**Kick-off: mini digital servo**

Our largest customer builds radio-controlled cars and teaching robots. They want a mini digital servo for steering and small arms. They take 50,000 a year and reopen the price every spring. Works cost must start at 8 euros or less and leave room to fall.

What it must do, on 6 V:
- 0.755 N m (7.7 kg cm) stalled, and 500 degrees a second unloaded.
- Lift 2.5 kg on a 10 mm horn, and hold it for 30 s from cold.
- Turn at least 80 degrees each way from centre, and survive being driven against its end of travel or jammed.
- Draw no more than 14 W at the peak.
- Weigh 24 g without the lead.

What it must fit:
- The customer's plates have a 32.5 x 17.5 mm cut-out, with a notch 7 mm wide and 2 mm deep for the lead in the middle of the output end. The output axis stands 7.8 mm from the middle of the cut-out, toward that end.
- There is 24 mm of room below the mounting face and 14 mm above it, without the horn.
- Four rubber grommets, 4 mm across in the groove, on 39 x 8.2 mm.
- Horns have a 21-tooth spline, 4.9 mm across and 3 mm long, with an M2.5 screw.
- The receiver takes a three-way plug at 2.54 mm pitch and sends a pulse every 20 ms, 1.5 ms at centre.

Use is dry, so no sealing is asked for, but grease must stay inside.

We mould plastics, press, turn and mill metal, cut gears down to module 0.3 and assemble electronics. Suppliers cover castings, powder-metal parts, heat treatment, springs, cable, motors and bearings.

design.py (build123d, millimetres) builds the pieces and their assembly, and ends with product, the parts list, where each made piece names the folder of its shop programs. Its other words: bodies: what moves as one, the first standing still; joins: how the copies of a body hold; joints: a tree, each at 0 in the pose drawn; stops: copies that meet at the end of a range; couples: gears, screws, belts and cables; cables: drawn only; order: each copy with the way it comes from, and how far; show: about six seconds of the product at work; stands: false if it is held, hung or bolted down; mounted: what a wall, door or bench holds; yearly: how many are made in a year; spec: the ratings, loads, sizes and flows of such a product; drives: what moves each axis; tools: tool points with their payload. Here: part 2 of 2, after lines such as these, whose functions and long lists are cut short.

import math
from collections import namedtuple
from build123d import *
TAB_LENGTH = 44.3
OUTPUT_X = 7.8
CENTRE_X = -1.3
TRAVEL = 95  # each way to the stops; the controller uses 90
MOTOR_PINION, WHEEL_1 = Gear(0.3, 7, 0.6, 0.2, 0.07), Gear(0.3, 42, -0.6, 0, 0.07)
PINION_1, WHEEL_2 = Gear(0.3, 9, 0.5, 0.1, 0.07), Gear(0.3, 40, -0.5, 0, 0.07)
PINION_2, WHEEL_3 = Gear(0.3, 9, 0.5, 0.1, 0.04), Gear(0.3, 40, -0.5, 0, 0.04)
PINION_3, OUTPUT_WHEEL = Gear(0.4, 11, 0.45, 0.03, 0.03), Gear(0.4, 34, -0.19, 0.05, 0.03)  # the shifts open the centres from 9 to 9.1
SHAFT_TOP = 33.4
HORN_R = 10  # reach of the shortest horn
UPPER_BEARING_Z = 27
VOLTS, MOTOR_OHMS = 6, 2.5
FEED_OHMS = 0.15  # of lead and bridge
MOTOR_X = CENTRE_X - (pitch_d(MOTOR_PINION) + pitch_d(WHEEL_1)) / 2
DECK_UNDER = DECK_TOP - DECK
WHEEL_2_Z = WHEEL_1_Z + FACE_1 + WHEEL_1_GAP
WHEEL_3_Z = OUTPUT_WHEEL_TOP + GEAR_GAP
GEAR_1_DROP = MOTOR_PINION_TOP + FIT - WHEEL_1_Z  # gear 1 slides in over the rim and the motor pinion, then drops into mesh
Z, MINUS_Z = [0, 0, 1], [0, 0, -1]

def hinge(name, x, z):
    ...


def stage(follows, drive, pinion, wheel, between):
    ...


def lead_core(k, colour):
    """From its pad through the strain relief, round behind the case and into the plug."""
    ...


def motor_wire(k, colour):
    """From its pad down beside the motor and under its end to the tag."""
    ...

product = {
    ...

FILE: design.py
    "joins": [
        ["Motor pinion-1", "Motor rotor-1", "press"],
        ["Pinion 1-1", "Wheel 1-1", "press"],
        ["Pinion 2-1", "Wheel 2-1", "press"],
        ["Pinion 3-1", "Wheel 3-1", "press"],
        *[[pin, case, "press"] for pin in ("Centre pin-1", "Hood pin-1") for case in ("Middle case-1", "Top case-1")],
        ["Potentiometer-1", "Middle case-1", "press"],
        ["Stop pin-1", "Output gear-1", "press"],
        ["Bearing outer ring-1", "Output gear-1", "press"],
        ["Bearing outer ring-2", "Top case-1", "press"],
        ["Motor-1", "Middle case-1", "glue"],
        ["Label-1", "Top case-1", "glue"],
        ["Board-1", "Potentiometer-1", "solder"],
    ],
    "joints": [
        {**hinge("output", OUTPUT_X, UPPER_BEARING_Z), "range": [-TRAVEL, TRAVEL]},
        hinge("gear 3", CENTRE_X, WHEEL_3_Z),
        hinge("gear 2", MOTOR_X, WHEEL_3_Z),
        hinge("gear 1", CENTRE_X, WHEEL_2_Z),
        hinge("rotor", MOTOR_X, DECK_UNDER),
    ],
    "stops": [{"joint": "output", "at": side * TRAVEL, "between": ["Stop pin-1", "Top case-1"]} for side in (-1, 1)],
    "couples": [
        stage("gear 3", "output", PINION_3, OUTPUT_WHEEL, ["Pinion 3-1", "Output gear-1"]),
        stage("gear 2", "gear 3", PINION_2, WHEEL_3, ["Pinion 2-1", "Wheel 3-1"]),
        stage("gear 1", "gear 2", PINION_1, WHEEL_2, ["Pinion 1-1", "Wheel 2-1"]),
        stage("rotor", "gear 1", MOTOR_PINION, WHEEL_1, ["Motor pinion-1", "Wheel 1-1"]),
    ],
    # The motor stalls at 2.26 A and 2.8 mN m. Through 366:1 that is 0.8 N m in PTFE gear grease (friction 0.08, 77%), and 0.75 N m at a friction of 0.1.
    # Unloaded, its 35000 rpm fall to about 500 deg/s in the grease. The rated torque is held on 0.45 A; lifting it takes 0.7 A, and is intermittent.
    # At 0.755 N m the tooth roots bear 295 MPa in the aluminium output wheel, 370 in wheel 3, and 460 in the hardened pinion 2 with its thin rim.
    "drives": [{"joint": "output", "by": ["Motor-1", "Motor rotor-1"], "rated": 0.25, "peak": 0.755, "speed": 500, "brake": False}],
    # The load hangs on a horn, which the user fits: the point of its hole is given on the output gear
    "tools": [{"on": "Output gear-1", "at": [OUTPUT_X + HORN_R, 0, SHAFT_TOP], "payload_kg": 2.5}],
    # Rails: V+ is 4.8 to 6 V from the receiver on the red and brown cores, 0.3 A running and 2.3 A stalled;
    #        +3V3 is 10 mA from the board's regulator U2, for the controller U1 and the potentiometer.
    # Motor: H-bridge Q1 to Q4, by the red and the black wire from M1.
    # Potentiometer: U1's analogue input, by its own three legs in the board. U1 stores the centre, midway between the stops, by way of TP1.
    # Thermistor: R7 on the board, bridged to the motor's can by a dab of its glue, to another analogue input.
    # Command: a pulse of 0.6 to 2.4 ms on the orange core, to U1. There is no brake or stop button: the host cuts V+.
    # U1's firmware closes the loop, limits the drive at each reversal, and cuts it back after 1 s of stall or from 60 C on the can,
    # when it shorts the motor to slow a falling load; it isn't among the programs
    "cables": [lead_core(0, "orange"), lead_core(1, "red"), lead_core(2, "brown"), motor_wire(0, "red"), motor_wire(1, "black")],
    # The lead, glued into its strain relief and crimped into its plug, is soldered to the board with the motor's wires,
    # the teeth and pins are greased before the top case goes on, and the centre is set before the bottom cover does; the steps list the pieces only
    "order": [
        {"put": ["Middle case-1"]},
        {"group": "motor", "steps": [{"put": ["Motor-1", "Motor rotor-1"]}, {"put": ["Motor pinion-1"], "from": Z, "travel": 3}]},
        {"put": ["@motor"], "from": MINUS_Z, "travel": 14},
        {"put": ["Potentiometer-1", "Potentiometer shaft-1"], "from": MINUS_Z, "travel": 18},
        {"put": ["Potentiometer screw-1"], "from": MINUS_Z, "travel": 12},
        {"put": ["Board-1"], "from": MINUS_Z, "travel": 10},
        {"group": "gear 1", "steps": [{"put": ["Wheel 1-1"]}, {"put": ["Pinion 1-1"], "from": Z, "travel": 3}]},
        {"put": ["@gear 1"], "path": [[0, 0, GEAR_1_DROP], [0, -18, 0]]},
        {"put": ["Centre pin-1", "Hood pin-1"], "from": Z, "travel": 10},
        {"group": "gear 2", "steps": [{"put": ["Wheel 2-1"]}, {"put": ["Pinion 2-1"], "from": Z, "travel": 3}]},
        {"put": ["@gear 2"], "from": Z, "travel": 10},
        {"group": "output", "steps": [
            {"put": ["Output gear-1"]},
            {"put": ["Stop pin-1"], "from": Z, "travel": 12},
            {"put": ["Bearing inner ring-1", "Bearing outer ring-1"], "from": MINUS_Z, "travel": 4}]},
        {"put": ["@output"], "from": Z, "travel": 10},
        {"group": "gear 3", "steps": [{"put": ["Pinion 3-1"]}, {"put": ["Wheel 3-1"], "from": Z, "travel": 3}]},
        {"put": ["@gear 3"], "from": Z, "travel": 14},
        {"group": "top", "steps": [{"put": ["Top case-1"]}, {"put": ["Bearing inner ring-2", "Bearing outer ring-2"], "from": MINUS_Z, "travel": 12}]},
        {"put": ["@top"], "from": Z, "travel": 16},
        {"put": ["Strain relief-1"], "from": MINUS_Z, "travel": 4},
        {"put": ["Bottom cover-1"], "from": MINUS_Z, "travel": 10},
        {"put": [f"Case screw-{k}" for k in (1, 2, 3, 4)], "from": MINUS_Z, "travel": 25},
        {"put": ["Label-1"], "from": Z, "travel": 6},
        {"put": ["Plug-1"], "from": Z, "travel": 6},
    ],
    "show": [
        {"move": {"output": 90}, "seconds": 1},
        {"move": {"output": -90}, "seconds": 1.6},
        {"move": {"output": 50}, "seconds": 1.2},
        {"move": {"output": -50}, "seconds": 1.2},
        {"move": {"output": 0}, "seconds": 1},
    ],
    "stands": False,
    "mounted": ["Top case-1"],
    "spec": {"size": [TAB_LENGTH, None, SHAFT_TOP], "grams": 24, "volts": VOLTS, "watts": round(VOLTS ** 2 / (MOTOR_OHMS + FEED_OHMS)),
             "loads": [{"joint": "output", "newton_metres": 0.755}], "mates": [["Output gear-1", "M2.5"]]},
}
